**Rotary pick-off mirror arm for a guide-star probe**

**Who needs it and why**
- A telescope instrument group needs an arm that picks one guide star out of the field and sends its light to a fixed sensor.
- It hangs from the probe's existing shoulder stage.
- Three a year. Premium product: accuracy comes before cost.

**Optical job**
- Picks up light 350 mm from its rotation axis.
- Light arrives from the mounting side, parallel to the axis. It leaves along the axis on the far side.
- Passes a 20 mm beam, with equal path length at every angle.
- Every mirror can be trimmed by ±0.5° and locked.

**Motion**
- Travel at least ±135°; a 180° move in 8 s or less.
- Returns to a position within 5 µm at the pick-off point, at steady temperature.
- End stops catch the arm from full slewing speed.
- The arm can be secured for transport.

**Limits**
- Swept radius 430 mm; nothing turning reaches more than 95 mm behind the axis.
- 115 mm below the mounting face, 20 mm above it.
- Fixed body within a 230 mm circle, plugs off.
- Mass 6.5 kg.

**Surroundings**
- Dry, clean enclosure, −15 to +25 °C. Axis plumb within 1°.
- Lubricants and adhesives must not fog optics.

**Interfaces**
- Shoulder stage: six M4 on a 188 mm circle; hollow spigot 132 mm outside, 120 mm inside, 4 mm long; one 4 mm dowel at 77 mm radius.
- 48 V supply, with the controller in a remote cabinet.
- Harness: Micro-D plugs to MIL-DTL-83513, and M8 sockets for the 24 V end-of-travel inputs.

**Service**
- Position feedback can be reached without taking down the optics.

**Maker**
- A precision machine shop making parts singly. No budget for moulds or casting patterns; one fitter assembles and aligns.

---

## What 5 µm at 350 mm asks

5 µm / 350 mm is 14 µrad, or 3 arcsec. That governs the drive, bearing and position feedback. Torque is a small matter.

I estimate the turning inertia at 0.033 kg m², mostly the tube and tip mirror.

- Reaching 30°/s (0.52 rad/s) in 0.5 s takes 0.033 × 1.05 = 0.035 N m.
- About 0.67 N m of weight moment stays unbalanced. At 1° out of plumb it asks 0.67 × sin 1° = 0.012 N m.
- The turning parts weigh about 3.4 kg, so the bearing carries 33 N and that 0.67 N m.

## Keeping the light out of the hub

Two parallel 45° mirrors face each other along a horizontal tube. One stands at 350 mm, the other on the axis under the hub. The light passes outside the hub on its way down and leaves below it, so the hub's centre is free for the motor. The distance between the mirrors never changes, nor does the path length.

| Choice | Taken | Alternative | Why it loses |
|---|---|---|---|
| Drive | Direct motor | Geared motor | 1 arcmin of backlash is 0.10 mm at the mirror, 20 times the target |
| Bearing | Thin-section pair, 12.7 mm high | Two bearings 30 mm apart under the motor | Adds 24 mm to a depth of 100 mm; the limit is 115 |
| Balance | One third, by a half ring | Full balance by more of that ring | 0.67 / (9.81 × 0.046 m) = 1.5 kg more, 7.3 kg in all |
| Wiring | All on the fixed side | Sensors on the arm | Cables would flex with every move |

A lighter weight on a long tail would balance the arm, but the 95 mm limit behind the axis rules it out. The half ring ends at 82.5 mm.

## A joint that doesn't tighten in the cold

The matched angular-contact pair is 63.5 × 76.2 mm. Its inner rings stand on the housing and its outer rings turn with the hub. Cooling by 35 K would shrink an aluminium hub onto the 76.2 mm rings by 12.7e-6 × 35 × 76.2 = 0.034 mm, against 0.01 mm of clearance. Housing and hub are therefore stainless 420, with ground seats.

The mounting flange stays aluminium to save mass. Its 162 mm register has 0.10 mm of clearance, and the cold takes 0.07 mm.

Each bearing stack has a clamp ring and a shim ground to the measured pair, leaving 0.02 mm of nip. The outer shim lies under the pair, so the hub's height doesn't depend on the bearings.

## Motor, scale and stops

The frameless motor is 54 × 24 mm, rated 0.4 N m and 1 N m peak. The known loads add up to 0.05 N m; the rest is margin for cold grease and stiff control. Its rotor sits on a stub that also closes the hub and centres the arm.

A 115 mm absolute ring gives 26 bits: 360° / 2^26 is 0.019 arcsec, or 0.03 µm at the mirror. Two opposed read heads average out the ring's eccentricity. They are the −40 °C grade.

Software travel is ±150°, with limit switches at ±152° and rubber buffers at ±155°. Stopping from 30°/s within 3° takes 0.033 × 2.6 = 0.09 N m, well inside the motor's rating. If the drive is dead, the arm brings 0.005 J to a buffer good for 1.6 J. A dog-point screw locks the hub at 0° for transport.

## Tube and mirror cells

The tube is 38 mm outside with a 2.5 mm wall. A 1.3 N tip load, 220 mm beyond the saddle, bends it by 1.3 × 220³ / (3 × 69,000 × 44,100) = 0.0015 mm. A cap clamps it over 80 mm, and a pin stops it rolling. The cap's screws take only 0.3 N m, because its thin flanges must spring and its 0.15 mm split must stay open.

A 20 mm beam makes a 28 × 20 mm patch on a 45° mirror. The fold mirror is a 34 × 24 mm ellipse, and 25 mm is kept clear down the axis.

Each mirror sits on a carrier held by three ball-tipped screws, in a cone, a vee and on a flat, so nothing is over-constrained. Two springs pull it on with 2.6 N/mm × 3 mm = 8 N each. The screws' pitch is 0.25 mm. At ±1° about both lines the carriers' corners move 1.4 mm at most, within a 2 mm gap. Titanium carriers shrink less than aluminium against the glass-ceramic.

## Single pieces from bar, plate and tube

At three a year nearly everything is cut from stock.

| Pieces | Material | Process | What it asks of the shape |
|---|---|---|---|
| Housing, hub | Stainless 420 | Turned, milled, ground | Seat and shoulder open to the wheel |
| Inner clamp ring | Stainless 420 | Turned, drilled | Made on the end of a tube |
| Outer clamp ring, shims | Stainless 420 | Laser-cut, ground | Flat, parallel faces |
| Mounting flange, motor ring, motor collar | Aluminium 6061-T6 | Turned; flange and ring also milled | Pilots of flange and of collar each cut in one chucking |
| Drum, clamp cap, brackets, band halves, blocks | Aluminium 6061-T6 | Milled | Pocket corners to suit end mills |
| Tube | Aluminium 6061-T6 | Turned, ends milled | Flanges left from thick-walled stock |
| Stub, rotor cap | Stainless 303 | Turned | Round, few set-ups |
| Counterweight | Stainless 303 | Milled | Three tiers from above |
| Carriers | Titanium grade 2 | Milled | Flat plates |
| Ball seats | Stainless 420 | Turned, vee milled, hardened | Small plugs, bonded in |
| Lock nuts | Aluminium 6061-T6 | Turned, milled | Hexagon cut on the bar's end, slots after parting off |
| Buffers; cable clamp | EPDM; acetal | Laser-cut; milled | Flat pad; open lanes |
| Springs; motor board | Stainless 304; FR4 | Coiled; etched | Closed ends; round outline |

Bearings, motor, encoder, switches, connectors, mirrors, adjusters and screws are bought.

## Cables that stand still

The motor's two cables drop through 10 mm ways in the motor ring and run under a clamp to Micro-D sockets in the flange. Each read head's lead ends in its own socket in the stop block. The limit switches carry their own M8 plugs.

## Building and reaching it

1. The blocks go on the housing. The bearings, outer clamp ring and scale go on the hub.
2. The hub goes onto the housing. The inner clamp ring is fitted from below, then the stub closes the hub.
3. Read heads, switches and cover follow, then stator, rotor, board and flange.
4. The drum and counterweight are screwed on. The tube, with both mirror cells built, is laid in and clamped.
5. The mirrors are aligned until the exit beam stands still as the arm turns.

For service the cover comes off sideways in two halves. Turning the arm about 60° away from a read head clears its screws.

## Check against the brief

| Target | Verdict |
|---|---|
| Reach 350 mm | Met at assembly temperature; 0.28 mm short at −15 °C, still open |
| Light path, 20 mm beam | Met; 2 mm spare each side on the fold mirror |
| Mirror trim ±0.5°, locked | Met, ±1°; a nut locks each screw |
| Travel ±135° | Met, ±150° |
| 180° in 8 s | 6.5 s calculated; cold friction to be tested |
| Return within 5 µm | To be tested |
| Stops catch full speed | Met by calculation, 0.005 J against 1.6 J |
| Transport lock | Fitted; shock to be tested |
| Swept radius 430, tail 95 mm | Met, 384 and 82.5 mm |
| 115 mm below, 20 mm above | Met, 100 and 12.4 mm |
| Body in 230 mm circle | Met, 203 mm over the switches |
| Mass 6.5 kg | Met by estimate, 5.8 kg |
| −15 to +25 °C, no fogging | Read heads and thread lock suit; grease and adhesives still to be chosen and tested |
| Stage and harness interfaces | Sizes met: six 4.5 mm holes on 188 mm, 132 mm H7 bore, 4 mm dowel slot at 77 mm radius; Micro-D sockets, M8 plugs, 48 V motor. Spigot's tolerance and material to be asked: on steel, the cold tightens the bore by up to 0.06 mm |
| Feedback access | Met for the read heads; replacing the scale means taking down the arm, which the buyer has yet to rule on |
| No moulds or patterns; one fitter | No made piece needs a mould or pattern; aligning single-handed to be tried |
| Cost | Not costed |

Weak spots, not all settled:

- The arm isn't balanced, so it can't work in an instrument that tilts, and it must be carried locked.
- Cooling by 35 K shortens the reach by 23e-6 × 350 × 35 = 0.28 mm. The elbow can't restore that, so the buyer must say whether the shoulder stage can. The controller needs an error map, warm and cold.
- The buffers rely on the drive tripping at 45°/s. Peak torque over the whole travel would put in 1 N m × 5.3 rad = 5.3 J, more than they can take. Before release the cabinet needs an overspeed trip that works without the drive, or the stop block needs larger buffers.
- The fold mirror's third adjuster lies under the hub and is set on the bench.

design.py (build123d, millimetres) builds the pieces and their assembly, and ends with product, the parts list, where each made piece names the folder of its shop programs. Its other words: bodies: what moves as one, the first standing still; joins: how the copies of a body hold; joints: a tree, each at 0 in the pose drawn; followers: pushed along until they touch; springs: their two ends; cables: drawn only; order: each copy with the way it comes from, and how far; show: about six seconds of the product at work; stands: false if it is held, hung or bolted down; mounted: what a wall, door or bench holds; comes_out: pulls right out; part_of: the larger machine; yearly: how many are made in a year; spec: the ratings, loads, sizes and flows of such a product; drives: what moves each axis; tools: tool points with their payload; tolerances: datums, sizes and fits that matter, by piece. Part 1 of 2:

FILE: design.py
"""Rotary pick-off mirror arm: a direct-drive stage that swings a light tube with a 45 degree mirror at each end."""

from math import asin, atan2, cos, degrees, hypot, radians, sin, sqrt, tan
from typing import NamedTuple

from build123d import *


def polar(r, angle):
    return r * cos(radians(angle)), r * sin(radians(angle))


def circle_of(r, count, first=0):
    return [polar(r, first + 360 * k / count) for k in range(count)]


# ---------------------------------------------------------------- main sizes
REACH = 350
HANG = 100  # the flange's top above the floor
BEAM_Z = -69  # the tube's centre line below the flange's top
BEAM_R = 12.5  # kept clear for the 24 mm beam that leaves down the axis
SWING, TRIP, CRASH = 150, 152, 155  # each way: the range, where a limit switch trips and where a buffer is met
MIRROR_TILT, VEE_PLAY = 1, 0.3  # each way, about the mirror's own lines and about its normal

# Screws: pitch, clearance hole, counterbore, head, key
POST_D = 2.184  # 2-56 UNC, the thread of MIL-DTL-83513 jackposts
PITCH = {POST_D: 0.454, 2.5: 0.45, 3: 0.5, 4: 0.7, 5: 0.8}
CLEAR = {POST_D: 2.35, 2.5: 2.9, 3: 3.4, 4: 4.5, 5: 5.5}
CBORE = {2.5: 4.8, 3: 6, 4: 8}
HEAD = {2.5: 4.5, 3: 5.5, 4: 7}
KEY = {2.5: 2, 3: 2.5, 4: 3}
SUNK_HEAD = 2.24  # ISO 10642, in diameters
BIG_PIN, SMALL_PIN, STATOR_PIN = (4, 8), (3, 6), (2, 6)  # ISO 2338
SLIP, PRESS = 0.02, 0.02  # a dowel's loose hole or slot is so much over, its tight hole so much under
DOWEL_FLOAT = 0.6  # beside a pilot a dowel only clocks, in a radial slot that is so much longer than wide
PILOT = 0.02  # a pilot's clearance, a side
LEAD, EDGE = 0.5, 0.3  # lead-in chamfer, broken edge
CORNER = 4.2  # milled inside corners

# ---------------------------------------------------------------- stage; z = 0 is the flange's top
FLANGE_R, FLANGE_RIM = 100, 6
STEP_R, STEP_Z, WELL_R, WELL_Z = 85, -16, 66, -13
MOUNT_HOLES = circle_of(94, 6)
HOST_DOWEL = polar(77, 120)  # the shoulder stage centres in the flange's bore, and clocks it by a dowel here
FLANGE_SCREWS, FLANGE_SINK = circle_of(77, 6, 30), 4.2
FLANGE_DOWEL, DOWEL_DEPTH = polar(72, 255), 4.5
REGISTER_R, REGISTER_PLAY = 81, 0.05  # the flange sits on the housing, with room to shrink in the cold

# Micro-D sockets to MIL-DTL-83513, with 15, 21 and 9 ways; r is the face that each is screwed to
MOTOR_SOCKET = dict(angle=105, r=83, z=-10.5, length=23.75, holes=18.16, body=13.97, deep=5)
SIGNAL_SOCKET = MOTOR_SOCKET | dict(angle=135, length=27.56, holes=21.97, body=17.78)
ENCODER_SOCKETS = [dict(angle=a, r=75.5, z=-27, length=19.94, holes=14.35, body=10.16, deep=13.5) for a in (45, 135)]
FLANGE_SOCKETS = [MOTOR_SOCKET, SIGNAL_SOCKET]
SOCKET_H, SOCKET_T, SOCKET_BODY_H, SHELL_H, SHELL_L = 7.8, 2.3, 6.86, 6.35, 5
SOCKET_PLAY, SOCKET_TAP, WINDOW_Z, SOCKET_BED = 0.15, 4.5, -6.8, 1.5
POST_KEY, POST_H, POST_STUD, POST_TAP = 3.2, 4.7, 6, 3.5  # the jackposts hold the sockets and take the plugs' screws

BAND_R, BAND_WALL, BAND_TOP, BAND_Z, BAND_BEVELS = 86, 2, -16.2, -41, (1.5, 2)
BAND_SCREW_Z, BAND_ANGLES = -24.5, [22.5 + 45 * k for k in range(8)]
BAND_FLOOR, LABYRINTH = 1.5, 0.5
SEAM_ANGLE, SEAM = 15, 0.3  # the band comes off sideways in two halves, with the arm in place
SOCKET_NOTCH, BLOCK_NOTCH = (22, -32), (33, -38.8)  # width and floor; the plugs and the stop block fill them

BEARING_RI, BEARING_RO, BEARING_W = 31.75, 38.1, 6.35  # thin section 2.5 x 3 x 0.25 inch
BEARING_TOP = -23.6
BEARING_BOTTOM = BEARING_TOP - 2 * BEARING_W
SHOULDER = 1.9  # on one ring only
SEAT_PLAY = 0.005
SHIM_T, SHIM_PLAY, NIP = 0.7, 0.3, 0.02  # the shims are ground to the measured pair, so that each clamp ring nips it by so much
CLAMP_GAP = SHIM_T + NIP
HUB_SHOULDER_Z = BEARING_BOTTOM - SHIM_T  # the outer shim lies under the pair, so that the hub's height is the same with every pair
PLATE_Z, PLATE_R = -20, BAND_R - BAND_WALL - 0.05
CORE_R, WEB_Z, WEB_PLAY, SPIGOT_Z = 22, -17.8, 0.3, BEARING_BOTTOM + 1.7
INNER_SCREWS, INNER_TAP, CLAMP_T = circle_of(27, 8, 22.5), 6.5, 3
OUTER_SCREWS, OUTER_R, OUTER_T, OUTER_TAP = circle_of(42.8, 8, 22.5), 47, 2.8, 6.7

# Two curved bars under the housing take the band's screws, each placed by two dowels: the band block in front and the stop block behind
BAR_R, BAR_END, BAR_Z, BAR_SINK, BAR_HOLE_R, BAR_DOWEL_DEPTH = 74.3, 24, -32.5, 3.2, 78.2, 3.5
BAR_SCREWS = [polar(BAR_HOLE_R, 90 + a) for a in (-63.75, -30, 30, 63.75)]
BAR_DOWELS = [polar(BAR_HOLE_R, 90 + a) for a in (-16, 16)]
NICHE_W, NICHE_CORNER, NICHE_Z, PILLAR_T = 26.5, 3.2, -22.5, 5  # each encoder socket stands in a niche of the stop block
# The stop block's middle carries both buffers, both limit switches and the transport lock; the hub's striker stands opposite
BLOCK_ANGLE, BLOCK_HALF, BLOCK_X, BLOCK_Z = 90, 10.5, (60.5, 82.5), -38.5  # the first two in degrees
BLOCK_HOLE_Z, BLOCK_TAP = -34.5, 10
BUFFER_R, BUFFER_H = (61.5, 79), BAR_Z - BLOCK_Z  # 80 Shore A; each takes 1.6 J at about 40 % of its length
STRIKER_R, STRIKER_W, STRIKER_TOP, NECK_Z = 80, 9, -33, -39
SWITCH_X, SWITCH_Y, SWITCH_D, SWITCH_PITCH = 60, 7, 5, 0.5
SWITCH_THREAD, SWITCH_BODY, SWITCH_PLUG, SWITCH_NUT = 27, (6.5, 7), (8, 7), (7, 2.5)  # across and long
CAM_R, CAM_HALF, CAM_RAMP = 59.5, 180 - TRIP - degrees(asin(SWITCH_Y / SWITCH_X)), 4  # the switches sense this cam
LOCK_X, LOCK_L, LOCK_DOG, LOCK_HOLE = 61, 16, (2.5, 2), (2.7, 3)  # ISO 4028 M4, drawn backed off

# A catalogue encoder: 115 mm taper-mount ring and its 36 mm read heads, which stand in pockets of the housing
SCALE_RI, SCALE_RO, SCALE_H, SCALE_SINK = 47.5, 57.5, 10, 3.3
SCALE_SCREW_R, SCALE_TAP, TAPER, TAPER_START, SCALE_LIFT = 52.5, 4.5, 15, 6.5, 0.3
SCALE_SCREWS = circle_of(SCALE_SCREW_R, 6)
ACCESS_HOLE = [polar(SCALE_SCREW_R, 270)]  # a key goes through it to centre the scale as it turns
HEAD_ANGLES, HEAD_GAP, HEAD_SIZE, HEAD_SINK = (0, 180), 0.8, (17.2, 36, 16.5), 3
HEAD_R = SCALE_RO + HEAD_GAP + HEAD_SIZE[0] / 2
HEAD_Z, HEAD_POCKET, HEAD_SCREWS = -16, (20, 45), [(72.3, y) for y in (-9, 9)]
SCALE_TOP = HEAD_Z - (HEAD_SIZE[2] - SCALE_H) / 2  # the scale's track lies on the heads' optical centre line
GROOVE_R, GROOVE_Z = (46.5, 59), SCALE_TOP + 0.75  # the scale's top runs in a groove of the housing
TAPER_Z, HUB_FLANGE_Z = SCALE_TOP - TAPER_START, SCALE_TOP - SCALE_H - SCALE_LIFT
HUB_R, HUB_FLANGE_R, FLOOR_Z = 47.4, 57, -41

RING_R, RING_T, RING_BODY_R, RING_SINK = 49, 5, 45, 4.5
RING_SCREWS, RING_TAP = circle_of(41.5, 6, 45), 4.5
COLLAR_R, COLLAR_TOP = 31, 3.5
COLLAR_FLANGE_R, COLLAR_SEAT_Z, COLLAR_FLANGE_T, COLLAR_LIP = 38, -15.8, 3, (3.5, 2)
COLLAR_DOWEL, PIN_PLAY = [polar(35.3, 195)], 0.2
STATOR_R, STATOR_TOP = 27, 8.5
STATOR_BORE_R, STATOR_H, AIR_GAP, BOND = 16, 24, 0.4, 0.025
WINDING_R, IRON_TOP = 17.5, 4  # the end turns stand back, so that the rotor is on the stub before it meets the iron
STATOR_DOWEL_R, STATOR_DOWEL_ANGLE = 25.7, 270  # in a notch of the stator; it turns the board's plugs to their ways
STATOR_DOWEL = [polar(STATOR_DOWEL_R, STATOR_DOWEL_ANGLE)]
ROTOR_BORE_R, ROTOR_Z, ROTOR_TOP = 7, -12, 7.5
STUB_R, STUB_PILOT_H, STUB_TAP = 9, 2.5, 7.5  # the stub's flange closes the hub and is the drum's pilot
STUB_SCREWS, STUB_SINK, STUB_SCREW_TAP = circle_of(41.5, 4, 45), 3.2, 5.7
CAP_R = 9
CAP_PILOT_R, CAP_PILOT, CAP_GAP = 4.5, 1.5, 0.5  # the cap bears on the rotor, clear of the stub's end
BOARD_T, BOARD_HOLE_R = 1, 9.75
BOARD_TOP = STATOR_TOP + BOARD_T
PHASE_PINS = [polar(22, a) for a in (-42, -32, -22)]
SENSOR_PINS = [polar(22, a) for a in (92, 101)]  # to the winding's thermistor
PIN_D, PIN_HOLE = 0.8, 1
PHASE_PLUG = dict(angle=10, r=22.3, size=(6.1, 8.25, 2))  # Molex Pico-Lock 1.5, 3 ways
HALL_PLUG = dict(angle=62, r=23.2, size=(4.3, 8, 2.9))  # JST SH, 6 ways
PLUG_WALL, PLUG_OUT, PLUG_GRIP = 0.4, 2, 0.04
DROP_R, WAY_R, WAY_W = 37, 35.5, 10  # the motor cables' ways through the motor ring, which pass their plugs
PHASE_CABLE, HALL_CABLE, HEAD_CABLE, LUG_WIRE = 2.4, 2, 4.7, 1.2
CLIP_ANGLE, CLIP_X, CLIP_W, CLIP_H, CLIP_LANES = 88, (49.5, 65), 14, 4.5, (52.2, 56)
CLIP_SCREWS, CLIP_TAP, LANE_PLAY, LANE_GRIP = [(61.5, -3.8), (61.5, 3.8)], 4.5, 0.2, 0.3
EARTH_LUG, SENSOR_LUG, LUG_T = (57, 120), (56, 148), 0.8  # radius and angle

# ---------------------------------------------------------------- arm; z = 0 is the tube's centre line
DRUM_R, DRUM_BOTTOM, DRUM_TOP = 61, 4, 24
DRUM_BORE_R = 46
DRUM_SCREWS, DRUM_SINK, DRUM_TAP, DRUM_DOWEL = circle_of(52.5, 6, 30), 8.5, 6, polar(52.5, 120)
SADDLE_END, SADDLE_HALF, SADDLE_TAPER, SADDLE_BEVEL = 130, 28.5, 1 / 6, 12
SADDLE_BLEND, BEVEL_BLEND = 4.2, 3  # where the saddle meets the drum
CLAMP_START, CLAMP_HALVES, CLAMP_WALL, CLAMP_FLANGE = 50, (34, 28), 1.5, 2
SPLIT, CLAMP_BLEND = 0.15, 4  # the split stays open, and the cap's flanges spring
CLAMP_SCREWS, CLAMP_TAP = [(x, y) for y in (-24, 24) for x in (66, 98, 120)], 7
ROLL_PIN_X, ROLL_PIN_DEPTH = 88, 3.6

# The arm works with its axis plumb within 1 degree. The counterweight takes a third of the tube's moment off the bearing; the 0.67 N m
# that are left then ask 0.01 N m of the motor, less than the bearing's friction. It is carried and fitted with the lock screw in.
WEIGHT_R, WEIGHT_BOTTOM, WEIGHT_TOP, WEIGHT_END = 82.5, -1.5, 18.5, -5
WEIGHT_LIP, WEIGHT_CORNER, WEIGHT_BEVEL = (3.5, 1), 2.5, 1.5
WEIGHT_HOLES, WEIGHT_TAP = [polar(73, 180 + 26 * k) for k in range(-3, 4)], 10
FOOT_R, FOOT_ANGLE, FOOT_BLEND, FOOT_SINK, FOOT_TAP = 48, 55, 4.2, 2.4, 9
FOOT_SCREWS = [polar(54, 180 + a) for a in (-45, 0, 45)]
KEY_HOLES, KEY_HOLE_D = DRUM_SCREWS[2:4], 5  # to the two drum screws that the foot covers
KEY_REACH = 54  # two more key holes run in line with the fold mirror's setting screws, from so far behind its shelf

TUBE_R, TUBE_BORE_R, TUBE_START, TUBE_END, END_T = 19, 16.5, 16.5, 323, 10
END_HALF, END_HIGH, LUG_HIGH, LUG_HALVES = 20, 19.25, 28.5, (15, 7.2)
LUG_BLEND = 3.2
LUG_SCREW, CORNER_SCREWS = [(0, 23.7)], [(-16.5, -15), (16.5, -15)]
NOTCH_R, NOTCH_DEEP = 12.5, 4
END_DOWEL, END_DOWEL_DEPTHS = (16.5, 14.5), (3.2, 3.3)  # in tube and bracket
RING_PLATE, NOSE_R, NOSES = 6, 17.75, (5.8, TUBE_START - BEAM_R)  # the tube's noses, outer and inner, are the pilots for the brackets' rings

# Mirror cells: x runs along the mirror toward its free end, z from its face into its back
CARRIER_W, CARRIER_T, CARRIER_CORNER, CELL_GAP, SHELF_T, SHELF_CORNER = 35, 4.5, 3, 2, 4.5, 4
ADJUSTER_Y, NUT_D, NUT_H, NUT_SLOT = 12, 6.2, 4.5, 2
NUT_KEY, NUT_FLATS = 5.5, 2.2  # a spanner takes the nut from the side while a key holds the adjuster
ADJUSTER_D, ADJUSTER_PITCH, ADJUSTER_L, TIP_R = 3, 0.25, 12, 1
BUSH_D, BUSH_HEAD_D, BUSH_HEAD_T = 4.5, 5.5, 0.5  # the adjusters' bronze bushes; the nuts lock against their heads
SEAT_D, SEAT_H, SEAT_MOUTH, FLAT_H = 4, 2, 2.4, 1.2  # the flat seat is lower, so that the adjusters stand level
# Two shoulder screws go through each shelf into its carrier. Their springs pull it onto the adjusters with 8 N each, and their shoulders
# keep it within 0.3, so that the balls never leave the mouths of the seats.
KEEPER_D, KEEPER_L, KEEPER_THREAD, KEEPER_HEAD, KEEPER_PLAY = 4, 7, (3, 4), (7, 1.3), 0.3  # across and long
SPRING_D, SPRING_WIRE, SPRING_COILS, SPRING_FREE = 6.6, 0.6, 2, 7
POCKET_D, POCKET_DEEP = KEEPER_HEAD[0] + 2 * KEEPER_PLAY, 3.5
KNEE_Z, KNEE_INNER, KNEE_START, KNEE_BLEND = -28.5, -24.5, -14, 4.2
CHEEK_HALF, CHEEK_Z, CHEEK_BEVEL = 26, 10, 2
CHEEK_T, CHEEK_BLEND = 3, 5
KNEE_BORE, CHEEK_BORE = 10.5, 6.5  # how deep the rings' holes run
FOLD_MIRROR = (34, 24)


class Cell(NamedTuple):
    glass: float  # the mirror's thickness
    start: float  # the carrier's two ends
    end: float
    shelf_end: float
    adjusters: list  # in the cone, in the vee and on the flat seat; the mirror is set by the last two
    keepers: list
    flange: float  # the tube's end, from the mirror's centre

    @property
    def back(self):
        return self.glass + CARRIER_T

    @property
    def shelf(self):
        return self.back + CELL_GAP

    @property
    def shelf_back(self):
        return self.shelf + SHELF_T


PICK_OFF_PAIR, FOLD_PAIR = 21, 41.5
FOLD_PIVOT, FOLD_KEEPERS = (-3, -ADJUSTER_Y), [(x, -4) for x in (13, 33)]  # the cone lies under the hub, so that both setting screws are in reach
PICK_OFF = Cell(8, -20, 28, 27.5, [(PICK_OFF_PAIR, -ADJUSTER_Y), (PICK_OFF_PAIR, ADJUSTER_Y), (-16.5, 0)], [(0, 0), (17, 0)], TUBE_END - REACH)
FOLD = Cell(7, -13, 47.5, 46, [FOLD_PIVOT, (FOLD_PAIR, ADJUSTER_Y), (FOLD_PAIR, -ADJUSTER_Y)], FOLD_KEEPERS, -TUBE_START)
SLOPE = Plane(origin=(0, 0, 0), x_dir=(1, 0, 1), z_dir=(1, 0, -1))  # a cell in its bracket
FOLD_SLOPE = Rot(0, 180, 0) * SLOPE.location  # the fold cell in the arm
SPRING_FITTED = KEEPER_L - CELL_GAP - SHELF_T + POCKET_DEEP

# ---------------------------------------------------------------- half sections of the turned pieces: radius, z, chamfer
HUB_SEAT_Z, HUB_TOP = BEAM_Z + DRUM_TOP, BEARING_TOP - NIP
BAND_RI, STATOR_Z, RING_Z = BAND_R - BAND_WALL, STATOR_TOP - STATOR_H, COLLAR_SEAT_Z + COLLAR_FLANGE_T
STUB_TOP, STUB_Z, CLAMP_Z = ROTOR_TOP - CAP_GAP, HUB_SEAT_Z - STUB_PILOT_H, BEARING_BOTTOM - CLAMP_T


def taper_r(z):
    return HUB_R + (TAPER_Z - z) * tan(radians(TAPER))


FLANGE = [(WELL_R, 0, LEAD), (FLANGE_R, 0, EDGE), (FLANGE_R, -FLANGE_RIM, EDGE), (STEP_R, -FLANGE_RIM), (STEP_R, STEP_Z, EDGE),
          (REGISTER_R, STEP_Z, LEAD), (REGISTER_R, WELL_Z), (WELL_R, WELL_Z, EDGE)]
HOUSING = [(COLLAR_FLANGE_R, WELL_Z, LEAD), (REGISTER_R - REGISTER_PLAY, WELL_Z, LEAD), (REGISTER_R - REGISTER_PLAY, BAND_TOP), (PLATE_R, BAND_TOP, EDGE),
           (PLATE_R, PLATE_Z, EDGE), (BEARING_RI + SHOULDER, PLATE_Z), (BEARING_RI + SHOULDER, BEARING_TOP), (BEARING_RI - SEAT_PLAY, BEARING_TOP),
           (BEARING_RI - SEAT_PLAY, SPIGOT_Z, LEAD), (CORE_R, SPIGOT_Z, EDGE), (CORE_R, WEB_Z, EDGE), (COLLAR_R + WEB_PLAY, WEB_Z),
           (COLLAR_R + WEB_PLAY, COLLAR_SEAT_Z, EDGE), (COLLAR_FLANGE_R, COLLAR_SEAT_Z)]
HUB = [(BEARING_RO + SEAT_PLAY, HUB_TOP, LEAD), (HUB_R, HUB_TOP, LEAD), (HUB_R, TAPER_Z), (taper_r(HUB_FLANGE_Z), HUB_FLANGE_Z),
       (HUB_FLANGE_R, HUB_FLANGE_Z, EDGE), (HUB_FLANGE_R, STRIKER_TOP), (STRIKER_R, STRIKER_TOP, EDGE), (STRIKER_R, BLOCK_Z, EDGE), (DRUM_R, BLOCK_Z),
       (DRUM_R, HUB_SEAT_Z, EDGE), (DRUM_BORE_R, HUB_SEAT_Z, LEAD), (DRUM_BORE_R, FLOOR_Z), (BEARING_RO - SHOULDER, FLOOR_Z, EDGE),
       (BEARING_RO - SHOULDER, HUB_SHOULDER_Z), (BEARING_RO + SEAT_PLAY, HUB_SHOULDER_Z)]
INNER_CLAMP = [(CORE_R, SPIGOT_Z - CLAMP_GAP, EDGE), (BEARING_RI - 0.1, SPIGOT_Z - CLAMP_GAP, EDGE), (BEARING_RI - 0.1, BEARING_BOTTOM),
               (BEARING_RI + SHOULDER, BEARING_BOTTOM), (BEARING_RI + SHOULDER, CLAMP_Z, EDGE), (CORE_R, CLAMP_Z, EDGE)]
BAND = [(BAND_RI, BAND_TOP), (BAND_R, BAND_TOP, BAND_BEVELS[0]), (BAND_R, BAND_Z, BAND_BEVELS[1]), (DRUM_R + LABYRINTH, BAND_Z),
        (DRUM_R + LABYRINTH, BAND_Z + BAND_FLOOR), (BAND_RI, BAND_Z + BAND_FLOOR)]
MOTOR_RING = [(COLLAR_R + 0.1, 0, EDGE), (RING_R, 0, EDGE), (RING_R, -RING_T, EDGE), (RING_BODY_R, -RING_T), (RING_BODY_R, RING_Z, EDGE),
              (COLLAR_R + 0.1, RING_Z, LEAD)]
COLLAR = [(STATOR_R + BOND, COLLAR_TOP, LEAD), (COLLAR_R, COLLAR_TOP, LEAD), (COLLAR_R, RING_Z), (COLLAR_FLANGE_R - PILOT, RING_Z, EDGE),
          (COLLAR_FLANGE_R - PILOT, COLLAR_SEAT_Z, LEAD), (COLLAR_R, COLLAR_SEAT_Z), (COLLAR_R, STATOR_Z - COLLAR_LIP[1], EDGE),
          (STATOR_R - COLLAR_LIP[0], STATOR_Z - COLLAR_LIP[1], EDGE), (STATOR_R - COLLAR_LIP[0], STATOR_Z, EDGE), (STATOR_R + BOND, STATOR_Z)]
STUB = [(0, STUB_TOP - CAP_PILOT), (CAP_PILOT_R + 0.1, STUB_TOP - CAP_PILOT), (CAP_PILOT_R + 0.1, STUB_TOP), (ROTOR_BORE_R - BOND, STUB_TOP, LEAD),
        (ROTOR_BORE_R - BOND, ROTOR_Z), (STUB_R, ROTOR_Z, EDGE), (STUB_R, FLOOR_Z), (DRUM_BORE_R - PILOT, FLOOR_Z, LEAD),
        (DRUM_BORE_R - PILOT, STUB_Z, LEAD), (0, STUB_Z)]
ROTOR_CAP = [(CLEAR[4] / 2, BOARD_TOP, (4 * SUNK_HEAD - CLEAR[4]) / 2), (CAP_R, BOARD_TOP, EDGE), (CAP_R, ROTOR_TOP),
             (CAP_PILOT_R, ROTOR_TOP), (CAP_PILOT_R, ROTOR_TOP - CAP_PILOT, EDGE), (CLEAR[4] / 2, ROTOR_TOP - CAP_PILOT)]
LOCK_NUT = [(ADJUSTER_D / 2, NUT_H), (NUT_D / 2, NUT_H, EDGE), (NUT_D / 2, 0, EDGE), (ADJUSTER_D / 2, 0)]
SEAT = [(0, 0), (SEAT_D / 2 - BOND, 0), (SEAT_D / 2 - BOND, -SEAT_H, EDGE), (0, -SEAT_H)]
FLAT_SEAT = [(0, FLAT_H - SEAT_H), (SEAT_D / 2 - BOND, FLAT_H - SEAT_H), *SEAT[2:]]

# ---------------------------------------------------------------- features
DOWN, UP = (Align.CENTER, Align.CENTER, Align.MAX), (Align.CENTER, Align.CENTER, Align.MIN)


def chamfered(section):
    """The corners of a section, with its chamfers drawn out."""
    points = []
    for before, corner, after in zip(section[-1:] + section, section, section[1:] + section):
        here = Vector(corner[:2])
        if len(corner) == 2:
            points.append(here)
        else:
            points += [here + (Vector(other[:2]) - here).normalized() * corner[2] for other in (before, after)]
    return [(p.X, p.Y) for p in points]


def half_section(section):
    with BuildSketch(Plane.XZ) as sketch:
        Polygon(*chamfered(section), align=None)
    return sketch.sketch


def ring_section(inner, outer, bottom, top, bevel=EDGE):
    return half_section([(inner, top, bevel), (outer, top, bevel), (outer, bottom, bevel), (inner, bottom, bevel)])


def turned_by(points, *angles):
    return [polar(hypot(x, y), degrees(atan2(y, x)) + a) for a in angles for x, y in points]


def on_top(points, z):
    return [Location((x, y, z)) for x, y in points]


def beneath(points, z):
    return [Location((x, y, z), (180, 0, 0)) for x, y in points]


def radial(angle, r, z, across=0):
    return Rot(0, 0, angle) * Location((r, across, z), (0, 90, 0))


def drilled(places, d, depth):
    with Locations(*places):
        Cylinder(d / 2, depth, align=DOWN, mode=Mode.SUBTRACT)


def counterbored(places, size, sink, depth):
    drilled(places, CLEAR[size], depth)
    drilled(places, CBORE[size], sink)


def blind_tapped(places, size, length):
    drilled(places, size, length)
    drilled(places, size - PITCH[size], length + 2 * PITCH[size])


def blind_reamed(places, d, depth):
    drilled(places, d, depth)
    drilled(places, d - 0.2, depth + 0.5)


def dowel_slot(point, pin, angle=None):
    """Radial, unless its angle is given."""
    with BuildSketch() as plan, Locations(point):
        SlotCenterToCenter(DOWEL_FLOAT, pin[0] + SLIP, rotation=degrees(atan2(point[1], point[0])) if angle is None else angle)
    return plan.sketch


def nearest(shapes, *points):
    return [shapes.sort_by_distance(p)[0] for p in points]


# ---------------------------------------------------------------- stage
def socket_screws(socket, out=0):
    return [radial(socket["angle"], socket["r"] + out, socket["z"], way * socket["holes"] / 2) for way in (-1, 1)]


def make_mounting_flange():
    with BuildPart() as flange:
        revolve(half_section(FLANGE), Axis.Z)
        drilled(on_top(MOUNT_HOLES, 0), CLEAR[4], FLANGE_RIM)
        counterbored(on_top(FLANGE_SCREWS, 0), 4, FLANGE_SINK, -WELL_Z)
        extrude(dowel_slot(HOST_DOWEL, BIG_PIN), -DOWEL_DEPTH, mode=Mode.SUBTRACT)
        extrude(Pos(0, 0, WELL_Z) * dowel_slot(FLANGE_DOWEL, BIG_PIN), DOWEL_DEPTH, mode=Mode.SUBTRACT)
        for socket in FLANGE_SOCKETS:
            with BuildSketch(Plane.XY.offset(STEP_Z)), PolarLocations(socket["r"], 1, socket["angle"]):
                Rectangle(STEP_R, STEP_R, align=(Align.MIN, Align.CENTER))
            extrude(amount=-STEP_Z - FLANGE_RIM, mode=Mode.SUBTRACT)
            with BuildSketch(Plane.XY.offset(STEP_Z)), PolarLocations(socket["r"], 1, socket["angle"]):
                Rectangle(2 * (STEP_R - WELL_R), socket["body"] + 2 * SOCKET_PLAY)
            extrude(amount=WINDOW_Z - STEP_Z, mode=Mode.SUBTRACT)
            blind_tapped(socket_screws(socket), POST_D, SOCKET_TAP)
    return flange.part


CLIP_TAPS, PLATE_TAPS = turned_by(CLIP_SCREWS, CLIP_ANGLE), [*turned_by(BAR_SCREWS, 0, 180), polar(*EARTH_LUG), polar(*SENSOR_LUG)]
BAND_HOLES = [radial(a, BAND_R, BAND_SCREW_Z) for a in BAND_ANGLES]


def in_block(x, *across):
    return [radial(BLOCK_ANGLE, x, BLOCK_HOLE_Z, y) for y in across]


def head_pockets():
    with BuildSketch() as plan, PolarLocations(HEAD_R, len(HEAD_ANGLES), HEAD_ANGLES[0]):
        RectangleRounded(*HEAD_POCKET, CORNER)
    return plan.sketch


def scale_groove():
    """Room in the housing's underside for the scale, open to the read heads' pockets."""
    with BuildSketch() as plan:
        Circle(GROOVE_R[1])
        Rectangle(2 * HEAD_R, HEAD_POCKET[1], rotation=HEAD_ANGLES[0])
        Circle(GROOVE_R[0], mode=Mode.SUBTRACT)
    return plan.sketch


def socket_beds():
    """Room in the housing's top for the bodies of the flange's sockets."""
    with BuildSketch() as plan:
        for socket in FLANGE_SOCKETS:
            with PolarLocations(socket["r"], 1, socket["angle"]):
                RectangleRounded(2 * (socket["deep"] + SOCKET_BED), socket["body"] + 2 * SOCKET_BED, CORNER)
    return plan.sketch


def make_bearing_housing():
    plate = WELL_Z - PLATE_Z
    with BuildPart() as housing:
        revolve(half_section(HOUSING), Axis.Z)
        extrude(Pos(0, 0, PLATE_Z) * scale_groove(), GROOVE_Z - PLATE_Z, dir=(0, 0, 1), mode=Mode.SUBTRACT)
        extrude(Pos(0, 0, PLATE_Z) * head_pockets(), HEAD_Z - PLATE_Z, mode=Mode.SUBTRACT)
        extrude(Pos(0, 0, WELL_Z) * socket_beds(), -SOCKET_BED, mode=Mode.SUBTRACT)
        drilled(on_top(FLANGE_SCREWS + ACCESS_HOLE, WELL_Z), 4, plate)
        drilled(on_top(PLATE_TAPS, WELL_Z), 3, plate)
        blind_tapped(on_top(RING_SCREWS, WELL_Z), 3, RING_TAP)
        blind_tapped(on_top(CLIP_TAPS, WELL_Z), 3, CLIP_TAP)
        blind_reamed(on_top([FLANGE_DOWEL], WELL_Z), BIG_PIN[0] - PRESS, BIG_PIN[1] / 2)
        drilled(on_top(COLLAR_DOWEL, COLLAR_SEAT_Z), SMALL_PIN[0] - PRESS, COLLAR_SEAT_Z - PLATE_Z)
        drilled(beneath(turned_by(HEAD_SCREWS, *HEAD_ANGLES), HEAD_Z), 2.5, WELL_Z - HEAD_Z)
        blind_reamed(beneath(turned_by(BAR_DOWELS, 0, 180), PLATE_Z), SMALL_PIN[0] - PRESS, SMALL_PIN[1] / 2)
        blind_tapped(beneath(INNER_SCREWS, SPIGOT_Z), 3, INNER_TAP)
    return housing.part


def band_block_plan():
    with BuildSketch() as plan:
        Circle(PLATE_R)
        Circle(BAR_R, mode=Mode.SUBTRACT)
        with Locations((0, BAR_END)):
            Rectangle(2 * BAND_R, BAND_R, align=(Align.CENTER, Align.MIN), mode=Mode.INTERSECT)
    return plan.sketch


def block_plan():
    """The stop block's middle, whose sides point at the axis."""
    near, far = [(x, x * tan(radians(BLOCK_HALF))) for x in BLOCK_X]
    with BuildSketch() as plan:
        Polygon((near[0], -near[1]), (far[0], -far[1]), far, near, align=None, rotation=BLOCK_ANGLE)
    return plan.sketch


def stop_block_plan():
    """A band block with a flat behind each socket, the middle reaching in to the hub, and a flat for the switches' nuts."""
    with BuildSketch() as plan:
        add(band_block_plan())
        for socket in ENCODER_SOCKETS:
            with PolarLocations(socket["r"] - PILLAR_T, 1, socket["angle"]):
                Rectangle(PILLAR_T, 2 * sqrt(BAR_R ** 2 - (socket["r"] - PILLAR_T) ** 2), align=(Align.MIN, Align.CENTER))
        add(block_plan())
        with PolarLocations(BLOCK_X[1], 1, BLOCK_ANGLE):
            Rectangle(BAND_R, BAND_R, align=(Align.MIN, Align.CENTER), mode=Mode.SUBTRACT)
        fillet(nearest(plan.vertices(), *(polar(BAR_R, BLOCK_ANGLE + way * BLOCK_HALF) for way in (-1, 1))), CORNER)
    return plan.sketch


def niche_plan(socket):
    """The room for an encoder socket and its plug, open downward."""
    with BuildSketch() as plan:
        with Locations((socket["r"], 0)):
            RectangleRounded(NICHE_W, NICHE_W, NICHE_CORNER, align=(Align.MIN, Align.CENTER))
            Rectangle(2 * socket["deep"], socket["body"] + 2 * SOCKET_PLAY)
    return plan.sketch.rotate(Axis.Z, socket["angle"])


BAR_TAPS = [radial(a, PLATE_R, BAND_SCREW_Z) for a in BAND_ANGLES[:4]]


def bar_holes():
    counterbored(beneath(BAR_SCREWS, BAR_Z), 3, BAR_SINK, PLATE_Z - BAR_Z)
    drilled(BAR_TAPS, 4, PLATE_R - BAR_R + 1)
    blind_reamed(on_top(BAR_DOWELS[:1], PLATE_Z), SMALL_PIN[0] + SLIP, BAR_DOWEL_DEPTH)
    extrude(Pos(0, 0, PLATE_Z) * dowel_slot(BAR_DOWELS[1], SMALL_PIN, 0), -BAR_DOWEL_DEPTH, mode=Mode.SUBTRACT)


def make_band_block():
    with BuildPart() as block:
        extrude(Pos(0, 0, BAR_Z) * band_block_plan(), PLATE_Z - BAR_Z, dir=(0, 0, 1))
        bar_holes()
    return block.part


def make_stop_block():
    with BuildPart() as block:
        extrude(Pos(0, 0, BAR_Z) * stop_block_plan(), PLATE_Z - BAR_Z, dir=(0, 0, 1))
        extrude(Pos(0, 0, BLOCK_Z) * block_plan(), BUFFER_H, dir=(0, 0, 1))
        bar_holes()
        for socket in ENCODER_SOCKETS:
            extrude(Pos(0, 0, BAR_Z) * niche_plan(socket), NICHE_Z - BAR_Z, dir=(0, 0, 1), mode=Mode.SUBTRACT)
            drilled(socket_screws(socket), POST_D, PILLAR_T)
        for size, across in ((SWITCH_D, (-SWITCH_Y, SWITCH_Y)), (4, (0,))):
            drilled(in_block(BLOCK_X[1], *across), size, BLOCK_X[1] - BLOCK_X[0])
            drilled(in_block(BLOCK_X[1], *across), CLEAR[size], BLOCK_X[1] - BLOCK_X[0] - BLOCK_TAP)
    return block.part


def striker_plan():
    """The hub's rim, with the cam that trips the limit switches and the blade that meets the buffers."""
    feet = [polar(HUB_FLANGE_R, way * (CAM_HALF + CAM_RAMP)) for way in (-1, 1)]
    with BuildSketch() as plan:
        Polygon((0, 0), feet[0], polar(CAM_R, -CAM_HALF), (STRIKER_R, 0), polar(CAM_R, CAM_HALF), feet[1], align=None)
        Circle(CAM_R, mode=Mode.INTERSECT)
        Circle(HUB_FLANGE_R)
        Rectangle(STRIKER_R + 1, STRIKER_W, align=(Align.MIN, Align.CENTER))
        fillet(nearest(plan.vertices(), *feet, (CAM_R, -STRIKER_W / 2), (CAM_R, STRIKER_W / 2)), CORNER)
    return plan.sketch.rotate(Axis.Z, BLOCK_ANGLE + 180)


def make_hub():
    with BuildPart() as hub:
        revolve(half_section(HUB), Axis.Z)
        with BuildSketch(Plane.XY.offset(NECK_Z)):
            Circle(BAND_R)
            add(striker_plan(), mode=Mode.SUBTRACT)
        extrude(amount=STRIKER_TOP - NECK_Z, mode=Mode.SUBTRACT)
        blind_tapped(on_top(OUTER_SCREWS, HUB_TOP), 3, OUTER_TAP)
        blind_tapped(on_top(SCALE_SCREWS, HUB_FLANGE_Z), 3, SCALE_TAP)
        blind_tapped(beneath(STUB_SCREWS, FLOOR_Z), 3, STUB_SCREW_TAP)
        blind_tapped(beneath(DRUM_SCREWS, HUB_SEAT_Z), 4, DRUM_TAP)
        blind_reamed(beneath([DRUM_DOWEL], HUB_SEAT_Z), BIG_PIN[0] - PRESS, BIG_PIN[1] / 2)
        drilled(in_block(HUB_FLANGE_R, 0), *LOCK_HOLE)
    return hub.part


def make_inner_clamp_ring():
    with BuildPart() as ring:
        revolve(half_section(INNER_CLAMP), Axis.Z)
        with Locations(*beneath(INNER_SCREWS, CLAMP_Z)):
            CounterSinkHole(CLEAR[3] / 2, 3 * SUNK_HEAD / 2, counter_sink_angle=90)
    return ring.part


def make_outer_clamp_ring():
    with BuildPart() as ring:
        Cylinder(OUTER_R, OUTER_T, align=UP)
        Hole(BEARING_RO - SHOULDER)
        with Locations(*on_top(OUTER_SCREWS, OUTER_T)):
            CounterSinkHole(CLEAR[3] / 2, 3 * SUNK_HEAD / 2, counter_sink_angle=90)
    return ring.part


def shim_plan(inner, outer, screws=()):
    with BuildSketch() as plan:
        Circle(outer)
        Circle(inner, mode=Mode.SUBTRACT)
        if screws:
            with Locations(*screws):
                Circle(CLEAR[3] / 2, mode=Mode.SUBTRACT)
    return plan.sketch


INNER_SHIM, OUTER_SHIM = (CORE_R, BEARING_RI - SHIM_PLAY, INNER_SCREWS), (BEARING_RO - SHOULDER, BEARING_RO - SHIM_PLAY)


def make_inner_shim():
    with BuildPart() as shim:
        extrude(shim_plan(*INNER_SHIM), SHIM_T)
    return shim.part


def make_outer_shim():
    with BuildPart() as shim:
        extrude(shim_plan(*OUTER_SHIM), SHIM_T)
    return shim.part


# Each half of the band is drawn on the +y side of its seam
HALF_BAND_HOLES = [Rot(0, 0, -SEAM_ANGLE) * p for p in BAND_HOLES[:4]]
BAND_NOTCHES = [(BLOCK_ANGLE - SEAM_ANGLE, *BLOCK_NOTCH), *[(socket["angle"] - SEAM_ANGLE, *SOCKET_NOTCH) for socket in ENCODER_SOCKETS]]


def half_band(notches):
    with BuildPart() as band:
        revolve(half_section(BAND), Axis.Z)
        split(bisect_by=Plane.ZX.offset(SEAM / 2), keep=Keep.TOP)
        drilled(HALF_BAND_HOLES, CLEAR[4], 2 * BAND_WALL)
        for angle, width, floor in notches:
            with BuildSketch(Plane.XY.offset(floor)), PolarLocations(BAND_RI, 1, angle):
                Rectangle(4 * BAND_WALL, width)
            extrude(amount=BAND_TOP - floor, mode=Mode.SUBTRACT)
    return band.part


def make_band():
    return half_band([])


def make_rear_band():
    return half_band(BAND_NOTCHES)


def buffer_plan():
    """Its back lies on the X axis, against the stop block; its front is parallel to the striker that meets it."""
    with BuildSketch() as plan:
        Circle(BUFFER_R[1])
        Circle(BUFFER_R[0], mode=Mode.SUBTRACT)
        Rectangle(BAND_R, BAND_R, align=(Align.MIN, Align.MIN), mode=Mode.INTERSECT)
        with Locations(Rot(0, 0, 180 - CRASH - BLOCK_HALF) * Pos(0, -STRIKER_W / 2)):
            Rectangle(BAND_R, BAND_R, align=(Align.MIN, Align.MAX), mode=Mode.INTERSECT)
    return plan.sketch


def make_stop_buffer():
    with BuildPart() as buffer:
        extrude(buffer_plan(), BUFFER_H, dir=(0, 0, 1))
    return buffer.part


def cable_ways(start, end):
    with BuildSketch() as plan:
        for plug in (PHASE_PLUG, HALL_PLUG):
            with PolarLocations((start + end) / 2, 1, plug["angle"]):
                SlotCenterToCenter(end - start, WAY_W)
    return plan.sketch


def make_motor_ring():
    with BuildPart() as ring:
        revolve(half_section(MOTOR_RING), Axis.Z)
        counterbored(on_top(RING_SCREWS, 0), 3, RING_SINK, -RING_Z)
        extrude(cable_ways(STATOR_R, WAY_R), RING_Z, mode=Mode.SUBTRACT)
        extrude(Pos(0, 0, RING_Z) * cable_ways(WAY_R, RING_BODY_R), -RING_Z - RING_T, mode=Mode.SUBTRACT)
    return ring.part


def make_motor_collar():
    with BuildPart() as collar:
        revolve(half_section(COLLAR), Axis.Z)
        drilled(on_top(COLLAR_DOWEL, RING_Z), SMALL_PIN[0] + PIN_PLAY, COLLAR_FLANGE_T)
        drilled(on_top(STATOR_DOWEL, STATOR_Z), STATOR_PIN[0] - PRESS, COLLAR_LIP[1])
    return collar.part


def make_drive_stub():
    with BuildPart() as stub:
        revolve(half_section(STUB), Axis.Z)
        blind_tapped(on_top([(0, 0)], STUB_TOP - CAP_PILOT), 4, STUB_TAP)
        counterbored(beneath(STUB_SCREWS, STUB_Z), 3, STUB_SINK, FLOOR_Z - STUB_Z)
    return stub.part


def make_rotor_cap():
    with BuildPart() as cap:
        revolve(half_section(ROTOR_CAP), Axis.Z)
    return cap.part


def make_motor_board():
    with BuildPart() as board:
        with BuildSketch():
            Circle(STATOR_R)
            Circle(BOARD_HOLE_R, mode=Mode.SUBTRACT)
        extrude(amount=BOARD_T)
        drilled(on_top(PHASE_PINS + SENSOR_PINS, BOARD_T), PIN_HOLE, BOARD_T)
    return board.part


def make_cable_clamp():
    with BuildPart() as clamp:
        with Locations((sum(CLIP_X) / 2, 0, 0)):
            Box(CLIP_X[1] - CLIP_X[0], CLIP_W, CLIP_H, align=UP)
        for x, d in zip(CLIP_LANES, (HALL_CABLE, PHASE_CABLE)):
            with Locations((x, 0, 0)):
                Box(d + LANE_PLAY, CLIP_W, d - LANE_GRIP, align=UP, mode=Mode.SUBTRACT)
        drilled(on_top(CLIP_SCREWS, CLIP_H), CLEAR[3], CLIP_H)
    return clamp.part


# ---------------------------------------------------------------- arm
def saddle_half(x):
    return SADDLE_HALF + (SADDLE_END - x) * SADDLE_TAPER


def drum_plan():
    with BuildSketch() as plan:
        Circle(DRUM_R)
        Polygon((0, -saddle_half(0)), (SADDLE_END, -SADDLE_HALF), (SADDLE_END, SADDLE_HALF), (0, saddle_half(0)), align=None)
        fillet(nearest(plan.vertices(), polar(DRUM_R, -45), polar(DRUM_R, 45)), SADDLE_BLEND)
    return plan.sketch


def bevel_plane():
    """The saddle's bevel on the +y side, from the outer end of its lower edge."""
    side = Vector(SADDLE_TAPER, 1, 0).normalized()
    return Plane(origin=(SADDLE_END, SADDLE_HALF, DRUM_TOP - SADDLE_BEVEL), x_dir=(1, -SADDLE_TAPER, 0), z_dir=side + Vector(0, 0, 1))


def bevel_room():
    with BuildPart() as room:
        with Locations((DRUM_R + 25, 40, DRUM_TOP)):
            Box(110, 60, 44)
        split(bisect_by=bevel_plane(), keep=Keep.TOP)
        Cylinder(DRUM_R, 200, mode=Mode.SUBTRACT)
        fillet(room.edges().filter_by(GeomType.ELLIPSE), BEVEL_BLEND)
    return room.part


def make_drum():
    room = bevel_room()
    with BuildPart() as drum:
        extrude(Pos(0, 0, DRUM_BOTTOM) * drum_plan(), DRUM_TOP - DRUM_BOTTOM)
        add([room, room.mirror(Plane.XZ)], mode=Mode.SUBTRACT)
        Cylinder(DRUM_BORE_R, DRUM_TOP, align=UP, mode=Mode.SUBTRACT)
        with BuildSketch(Plane.YZ):
            Circle(TUBE_R)
        extrude(amount=SADDLE_END, mode=Mode.SUBTRACT)
        counterbored(beneath(DRUM_SCREWS, DRUM_BOTTOM), 4, DRUM_SINK, DRUM_TOP - DRUM_BOTTOM)
        extrude(Pos(0, 0, DRUM_TOP) * dowel_slot(DRUM_DOWEL, BIG_PIN), -DOWEL_DEPTH, mode=Mode.SUBTRACT)
        blind_tapped(beneath(FOOT_SCREWS, DRUM_BOTTOM), 4, FOOT_TAP)
        blind_tapped(beneath(CLAMP_SCREWS, DRUM_BOTTOM), 3, CLAMP_TAP)
        blind_reamed(beneath([(ROLL_PIN_X, 0)], TUBE_R - 1), SMALL_PIN[0] - PRESS, ROLL_PIN_DEPTH + 1)
    return drum.part


def clamp_plan():
    with BuildSketch() as plan:
        Polygon((CLAMP_START, -CLAMP_HALVES[0]), (SADDLE_END, -CLAMP_HALVES[1]), (SADDLE_END, CLAMP_HALVES[1]), (CLAMP_START, CLAMP_HALVES[0]), align=None)
    return plan.sketch


CLAMP_TOP = DRUM_BOTTOM - SPLIT
CLAMP_SEAT = CLAMP_TOP - CLAMP_FLANGE


def make_clamp_cap():
    shell = TUBE_R + CLAMP_WALL
    with BuildPart() as cap:
        with BuildSketch(Plane.YZ.offset(CLAMP_START)) as section:
            Circle(shell)
            with Locations((0, CLAMP_SEAT)):
                Rectangle(2 * DRUM_R, shell, align=(Align.CENTER, Align.MIN))
            fillet(nearest(section.vertices(), (-shell, CLAMP_SEAT), (shell, CLAMP_SEAT)), CLAMP_BLEND)
            Circle(TUBE_R, mode=Mode.SUBTRACT)
            Rectangle(2 * TUBE_R, shell, align=(Align.CENTER, Align.MIN), mode=Mode.SUBTRACT)
        extrude(amount=SADDLE_END - CLAMP_START)
        extrude(Pos(0, 0, CLAMP_TOP) * clamp_plan(), -2 * shell, mode=Mode.INTERSECT)
        drilled(on_top(CLAMP_SCREWS, CLAMP_TOP), CLEAR[3], CLAMP_FLANGE)
        drilled(on_top(CLAMP_SCREWS, CLAMP_SEAT), CBORE[3], CLAMP_BLEND)
    return cap.part


def weight_plan(outer=WEIGHT_R, foot=False):
    with BuildSketch() as plan:
        Circle(outer)
        Circle(DRUM_R + 0.05, mode=Mode.SUBTRACT)
        with Locations((WEIGHT_END, 0)):
            Rectangle(2 * outer, 2 * outer, align=(Align.MIN, Align.CENTER), mode=Mode.SUBTRACT)
        if outer == WEIGHT_R:
            chamfer(nearest(plan.vertices(), (0, -outer), (0, outer)), WEIGHT_CORNER)
        if foot:
            ends = [180 - FOOT_ANGLE, 180 + FOOT_ANGLE]
            with BuildLine():
                ThreePointArc(polar(FOOT_R, ends[0]), (-FOOT_R, 0), polar(FOOT_R, ends[1]))
                ThreePointArc(polar(DRUM_R + 5, ends[0]), (-DRUM_R - 5, 0), polar(DRUM_R + 5, ends[1]))
                for a in ends:
                    Line(polar(FOOT_R, a), polar(DRUM_R + 5, a))
            make_face()
            fillet(nearest(plan.vertices(), *(polar(DRUM_R, a) for a in ends)), FOOT_BLEND)
    return plan.sketch


def make_counterweight():
    with BuildPart() as weight:
        extrude(Pos(0, 0, WEIGHT_BOTTOM) * weight_plan(foot=True), DRUM_BOTTOM - WEIGHT_BOTTOM, dir=(0, 0, 1))
        extrude(Pos(0, 0, DRUM_BOTTOM) * weight_plan(), WEIGHT_TOP - DRUM_BOTTOM, dir=(0, 0, 1))
        extrude(Pos(0, 0, WEIGHT_TOP) * weight_plan(DRUM_R + WEIGHT_LIP[0]), WEIGHT_LIP[1], dir=(0, 0, 1))
        with BuildSketch(Plane.XZ):
            rise = WEIGHT_BEVEL + WEIGHT_LIP[1]
            Polygon((WEIGHT_END, WEIGHT_TOP - WEIGHT_BEVEL), (WEIGHT_END, WEIGHT_TOP + WEIGHT_LIP[1]), (WEIGHT_END - rise, WEIGHT_TOP + WEIGHT_LIP[1]), align=None)
        extrude(amount=WEIGHT_R, both=True, mode=Mode.SUBTRACT)
        counterbored(beneath(FOOT_SCREWS, WEIGHT_BOTTOM), 4, FOOT_SINK, DRUM_BOTTOM - WEIGHT_BOTTOM)
        drilled(beneath(KEY_HOLES, WEIGHT_BOTTOM), KEY_HOLE_D, DRUM_BOTTOM - WEIGHT_BOTTOM)
        drilled([FOLD_SLOPE * p for p in on_top(FOLD.adjusters[1:], FOLD.shelf_back + KEY_REACH)], KEY_HOLE_D, KEY_REACH)
        drilled(beneath(WEIGHT_HOLES, WEIGHT_BOTTOM), 5 - PITCH[5], WEIGHT_TOP - WEIGHT_BOTTOM)
        drilled(beneath(WEIGHT_HOLES, WEIGHT_BOTTOM), 5, WEIGHT_TAP)
    return weight.part


def end_outline():
    """The outline that the tube's flanges and the brackets' rings share, lug up."""
    side = [(END_HALF, -END_HIGH), (END_HALF, END_HIGH), (LUG_HALVES[0], END_HIGH), (LUG_HALVES[1], LUG_HIGH)]
    with BuildSketch() as outline:
        Polygon(*side, *[(-y, z) for y, z in reversed(side)], align=None)
        fillet(nearest(outline.vertices(), (-LUG_HALVES[0], END_HIGH), (LUG_HALVES[0], END_HIGH)), LUG_BLEND)
    return outline.sketch


TUBE_ENDS = [Plane((TUBE_END, 0, 0), x_dir=(0, 1, 0), z_dir=(1, 0, 0)), Plane((TUBE_START, 0, 0), x_dir=(0, 1, 0), z_dir=(-1, 0, 0))]
NOTCHES = [polar(END_HIGH + NOTCH_R, degrees(atan2(z, y))) for y, z in CORNER_SCREWS]


def on_plane(plane, places):
    return [plane.location * place for place in places]


def make_tube():
    with BuildPart() as tube:
        with BuildSketch(Plane.YZ.offset(TUBE_START)):
            Circle(TUBE_R)
        extrude(amount=TUBE_END - TUBE_START)
        for end, nose in zip(TUBE_ENDS, NOSES):
            extrude(end * end_outline(), -END_T)
            revolve(end * half_section([(0, nose), (NOSE_R - PILOT, nose, EDGE), (NOSE_R - PILOT, 0), (0, 0)]), Axis.X)
            drilled(on_plane(end, on_top(NOTCHES, NOTCH_DEEP - END_T)), 2 * NOTCH_R, NOTCH_DEEP)
            drilled(on_plane(end, on_top(LUG_SCREW + CORNER_SCREWS, 0)), CLEAR[3], END_T)
            blind_reamed(on_plane(end, on_top([END_DOWEL], 0)), SMALL_PIN[0] - PRESS, END_DOWEL_DEPTHS[0])
        drilled([TUBE_ENDS[0].offset(NOSES[0]).location], 2 * TUBE_BORE_R, TUBE_END - TUBE_START + sum(NOSES))
        drilled(on_top([(ROLL_PIN_X, 0)], TUBE_R), SMALL_PIN[0] + SLIP, TUBE_R / 2)
    return tube.part


# ---------------------------------------------------------------- mirror cells
def sloped(along, behind):
    """x and z in a bracket of a point along and behind its mirror."""
    return (along + behind) / sqrt(2), (along - behind) / sqrt(2)


def ring_face(cell):
    """The bracket's face on the tube."""
    return Plane((cell.flange, 0, 0), x_dir=(0, 1, 0), z_dir=(1, 0, 0))

def ring_holes(cell, bore_depth):
    face = ring_face(cell)
    drilled(on_plane(face, beneath([(0, 0)], 0)), 2 * NOSE_R, bore_depth)
    with Locations(face):
        Cone(NOSE_R + LEAD, NOSE_R, LEAD, align=UP, mode=Mode.SUBTRACT)
    drilled(on_plane(face, beneath(LUG_SCREW + CORNER_SCREWS, 0)), 3, bore_depth)
    extrude(face * dowel_slot(END_DOWEL, SMALL_PIN), END_DOWEL_DEPTHS[1], mode=Mode.SUBTRACT)


def shelf_holes(cell):
    drilled(on_plane(SLOPE, on_top(cell.adjusters, cell.shelf_back)), BUSH_D - PRESS, SHELF_T + 0.5)
    drilled(on_plane(SLOPE, on_top(cell.keepers, cell.shelf_back)), KEEPER_D + 2 * KEEPER_PLAY, SHELF_T)
    drilled(on_plane(SLOPE, on_top(cell.keepers, cell.shelf_back)), POCKET_D, POCKET_DEEP)


def outer_bracket_side():
    cell = PICK_OFF
    back, front = cell.flange, cell.flange + RING_PLATE
    inside = [(front, KNEE_START), (front + KNEE_START - KNEE_INNER, KNEE_INNER), (KNEE_INNER + cell.shelf * sqrt(2), KNEE_INNER)]
    with BuildSketch() as side:
        Polygon((back, LUG_HIGH), (back, -END_HIGH), (back - END_HIGH - KNEE_Z, KNEE_Z), (KNEE_Z + cell.shelf_back * sqrt(2), KNEE_Z),
                sloped(cell.shelf_end, cell.shelf_back), sloped(cell.shelf_end, cell.shelf), *reversed(inside), (front, LUG_HIGH), align=None)
        fillet(nearest(side.vertices(), *inside), KNEE_BLEND)
    return side.sketch


def make_outer_bracket():
    cell = PICK_OFF
    with BuildPart() as bracket:
        extrude(Plane.XZ * outer_bracket_side(), END_HALF, both=True)
        with BuildSketch(ring_face(cell)):
            Rectangle(2 * END_HALF, LUG_HIGH, align=(Align.CENTER, Align.MIN))
            add(end_outline(), mode=Mode.SUBTRACT)
        extrude(amount=RING_PLATE, mode=Mode.SUBTRACT)
        corners = [SLOPE.from_local_coords((cell.shelf_end, y, cell.shelf + SHELF_T / 2)) for y in (-END_HALF, END_HALF)]
        fillet(nearest(bracket.edges(), *corners), SHELF_CORNER)
        ring_holes(cell, KNEE_BORE)
        shelf_holes(cell)
    return bracket.part


def cheek_room():
    """The room between the inner bracket's cheeks, its ring and its shelf."""
    wall, slope, top = FOLD.flange + RING_PLATE, FOLD.shelf * sqrt(2), 2 * LUG_HIGH
    with BuildPart() as room:
        with BuildSketch(Plane.XZ):
            Polygon((wall, wall - slope), (top + slope, top), (wall, top), align=None)
        extrude(amount=CHEEK_HALF - CHEEK_T, both=True)
        fillet(room.edges(), CHEEK_BLEND)
    return room.part


def make_inner_bracket():
    cell, room = FOLD, cheek_room()
    back = cell.shelf_back * sqrt(2)
    with BuildPart() as bracket:
        with BuildSketch(Plane.XZ):
            Polygon((cell.flange, -END_HIGH), (back - END_HIGH, -END_HIGH), (back + CHEEK_Z, CHEEK_Z), (cell.flange, CHEEK_Z), align=None)
        extrude(amount=CHEEK_HALF, both=True)
        chamfer(bracket.edges().filter_by(Axis.X).group_by(Axis.Z)[-1], CHEEK_BEVEL)
        extrude(ring_face(cell) * end_outline(), RING_PLATE + 1)
        with BuildSketch(SLOPE.offset(cell.shelf_back)):
            Rectangle(cell.shelf_end, 2 * END_HALF, align=(Align.MIN, Align.CENTER))
        extrude(amount=-SHELF_T - 1)
        add(room, mode=Mode.SUBTRACT)
        Cylinder(BEAM_R, LUG_HIGH, align=UP, mode=Mode.SUBTRACT)
        ring_holes(cell, CHEEK_BORE)
        shelf_holes(cell)
    return bracket.part


def carrier_plan(cell, corner):
    with BuildSketch() as plan:
        with Locations(((cell.start + cell.end) / 2, 0)):
            RectangleRounded(cell.end - cell.start, CARRIER_W, corner)
    return plan.sketch


def carrier(cell, corner):
    with BuildPart() as plate:
        extrude(carrier_plan(cell, corner), CARRIER_T)
        drilled(on_top(cell.adjusters, CARRIER_T), SEAT_D, SEAT_H)
        drilled(on_top(cell.keepers, CARRIER_T), KEEPER_THREAD[0], CARRIER_T)
    return plate.part


def make_pick_off_carrier():
    return carrier(PICK_OFF, CARRIER_CORNER)


def make_fold_carrier():
    return carrier(FOLD, LEAD)


def nut_hexagon():
    with BuildSketch() as plan:
        RegularPolygon(NUT_KEY / 2, 6, major_radius=False)
    return plan.sketch


def make_lock_nut():
    with BuildPart() as nut:
        revolve(half_section(LOCK_NUT), Axis.Z)
        with BuildSketch():
            Circle(NUT_D)
            add(nut_hexagon(), mode=Mode.SUBTRACT)
        extrude(amount=NUT_FLATS, mode=Mode.SUBTRACT)
        with Locations((0, 0, NUT_H)), PolarLocations(0, 2, angular_range=180):
            Box(NUT_D, NUT_SLOT, NUT_SLOT, align=DOWN, mode=Mode.SUBTRACT)
    return nut.part


def make_flat_seat():
    with BuildPart() as seat:
        revolve(half_section(FLAT_SEAT), Axis.Z)
    return seat.part


def make_cone_seat():
    with BuildPart() as seat:
        revolve(half_section(SEAT), Axis.Z)
        Cone(0, SEAT_MOUTH / 2, SEAT_MOUTH / 2, align=DOWN, mode=Mode.SUBTRACT)
    return seat.part


def make_vee_seat():
    with BuildPart() as seat:
        revolve(half_section(SEAT), Axis.Z)
        with BuildSketch(Plane.YZ):
            Polygon((-SEAT_MOUTH / 2, 0), (0, -SEAT_MOUTH / 2), (SEAT_MOUTH / 2, 0), align=None)
        extrude(amount=SEAT_D, both=True, mode=Mode.SUBTRACT)
    return seat.part


def make_cell_spring():
    # A compression spring with closed ends; it is drawn as a tube
    with BuildPart() as spring:
        Cylinder(SPRING_D / 2, SPRING_FITTED, align=UP)
        Hole(SPRING_D / 2 - SPRING_WIRE)
    return spring.part


# ---------------------------------------------------------------- bought pieces
def hexagon_socket(z, key, depth):
    with BuildSketch(Plane.XY.offset(z - depth)) as sketch:
        RegularPolygon(key / 2, 6, major_radius=False)
    extrude(sketch.sketch, 2 * depth, mode=Mode.SUBTRACT)


def make_cap_screw(d, length):
    with BuildPart() as screw:
        revolve(half_section([(0, d), (HEAD[d] / 2, d, d / 10), (HEAD[d] / 2, 0), (d / 2, 0), (d / 2, -length, d / 10), (0, -length)]), Axis.Z)
        hexagon_socket(d, KEY[d], d / 2)
    return screw.part


def make_sunk_screw(d, length):
    r = SUNK_HEAD * d / 2
    with BuildPart() as screw:
        revolve(half_section([(0, 0), (r, 0), (d / 2, d / 2 - r), (d / 2, -length, d / 10), (0, -length)]), Axis.Z)
        hexagon_socket(0, KEY[d] - 0.5, 0.4 * d)
    return screw.part


def make_button_screw(d, length):
    r, high = 0.95 * d, 0.55 * d
    with BuildPart() as screw:
        with BuildSketch(Plane.XZ):
            with BuildLine():
                Polyline((0.4 * d, high), (0, high), (0, -length), (0.4 * d, -length), (d / 2, d / 10 - length), (d / 2, 0), (r, 0), (r, 0.15 * high))
                RadiusArc((r, 0.15 * high), (0.4 * d, high), -1.1 * d)
            make_face()
        revolve(axis=Axis.Z)
        hexagon_socket(high, KEY[d] - 0.5, 0.35 * d)
    return screw.part


def make_dowel(d, length):
    with BuildPart() as dowel:
        revolve(half_section([(0, length), (d / 2, length, d / 10), (d / 2, 0, d / 10), (0, 0)]), Axis.Z)
    return dowel.part


BALL_LINE = BEARING_RI + 2.6


def make_bearing_inner():
    # Balls, cage and raceways are left out of both rings
    with BuildPart() as ring:
        revolve(half_section([(BEARING_RI, BEARING_W, LEAD), (BALL_LINE, BEARING_W), (BALL_LINE, 0), (BEARING_RI, 0, LEAD)]), Axis.Z)
    return ring.part


def make_bearing_outer():
    with BuildPart() as ring:
        revolve(half_section([(BALL_LINE + 0.05, BEARING_W), (BEARING_RO, BEARING_W, LEAD), (BEARING_RO, 0, LEAD), (BALL_LINE + 0.05, 0)]), Axis.Z)
    return ring.part


def make_scale_ring():
    bottom, cone = SCALE_TOP - SCALE_H, TAPER_Z - (SCALE_RI - HUB_R) / tan(radians(TAPER))
    with BuildPart() as ring:
        revolve(half_section([(SCALE_RI, SCALE_TOP), (SCALE_RO, SCALE_TOP, EDGE), (SCALE_RO, bottom, EDGE), (taper_r(bottom), bottom), (SCALE_RI, cone)]), Axis.Z)
        counterbored(on_top(SCALE_SCREWS, SCALE_TOP), 3, SCALE_SINK, SCALE_H)
    return ring.part
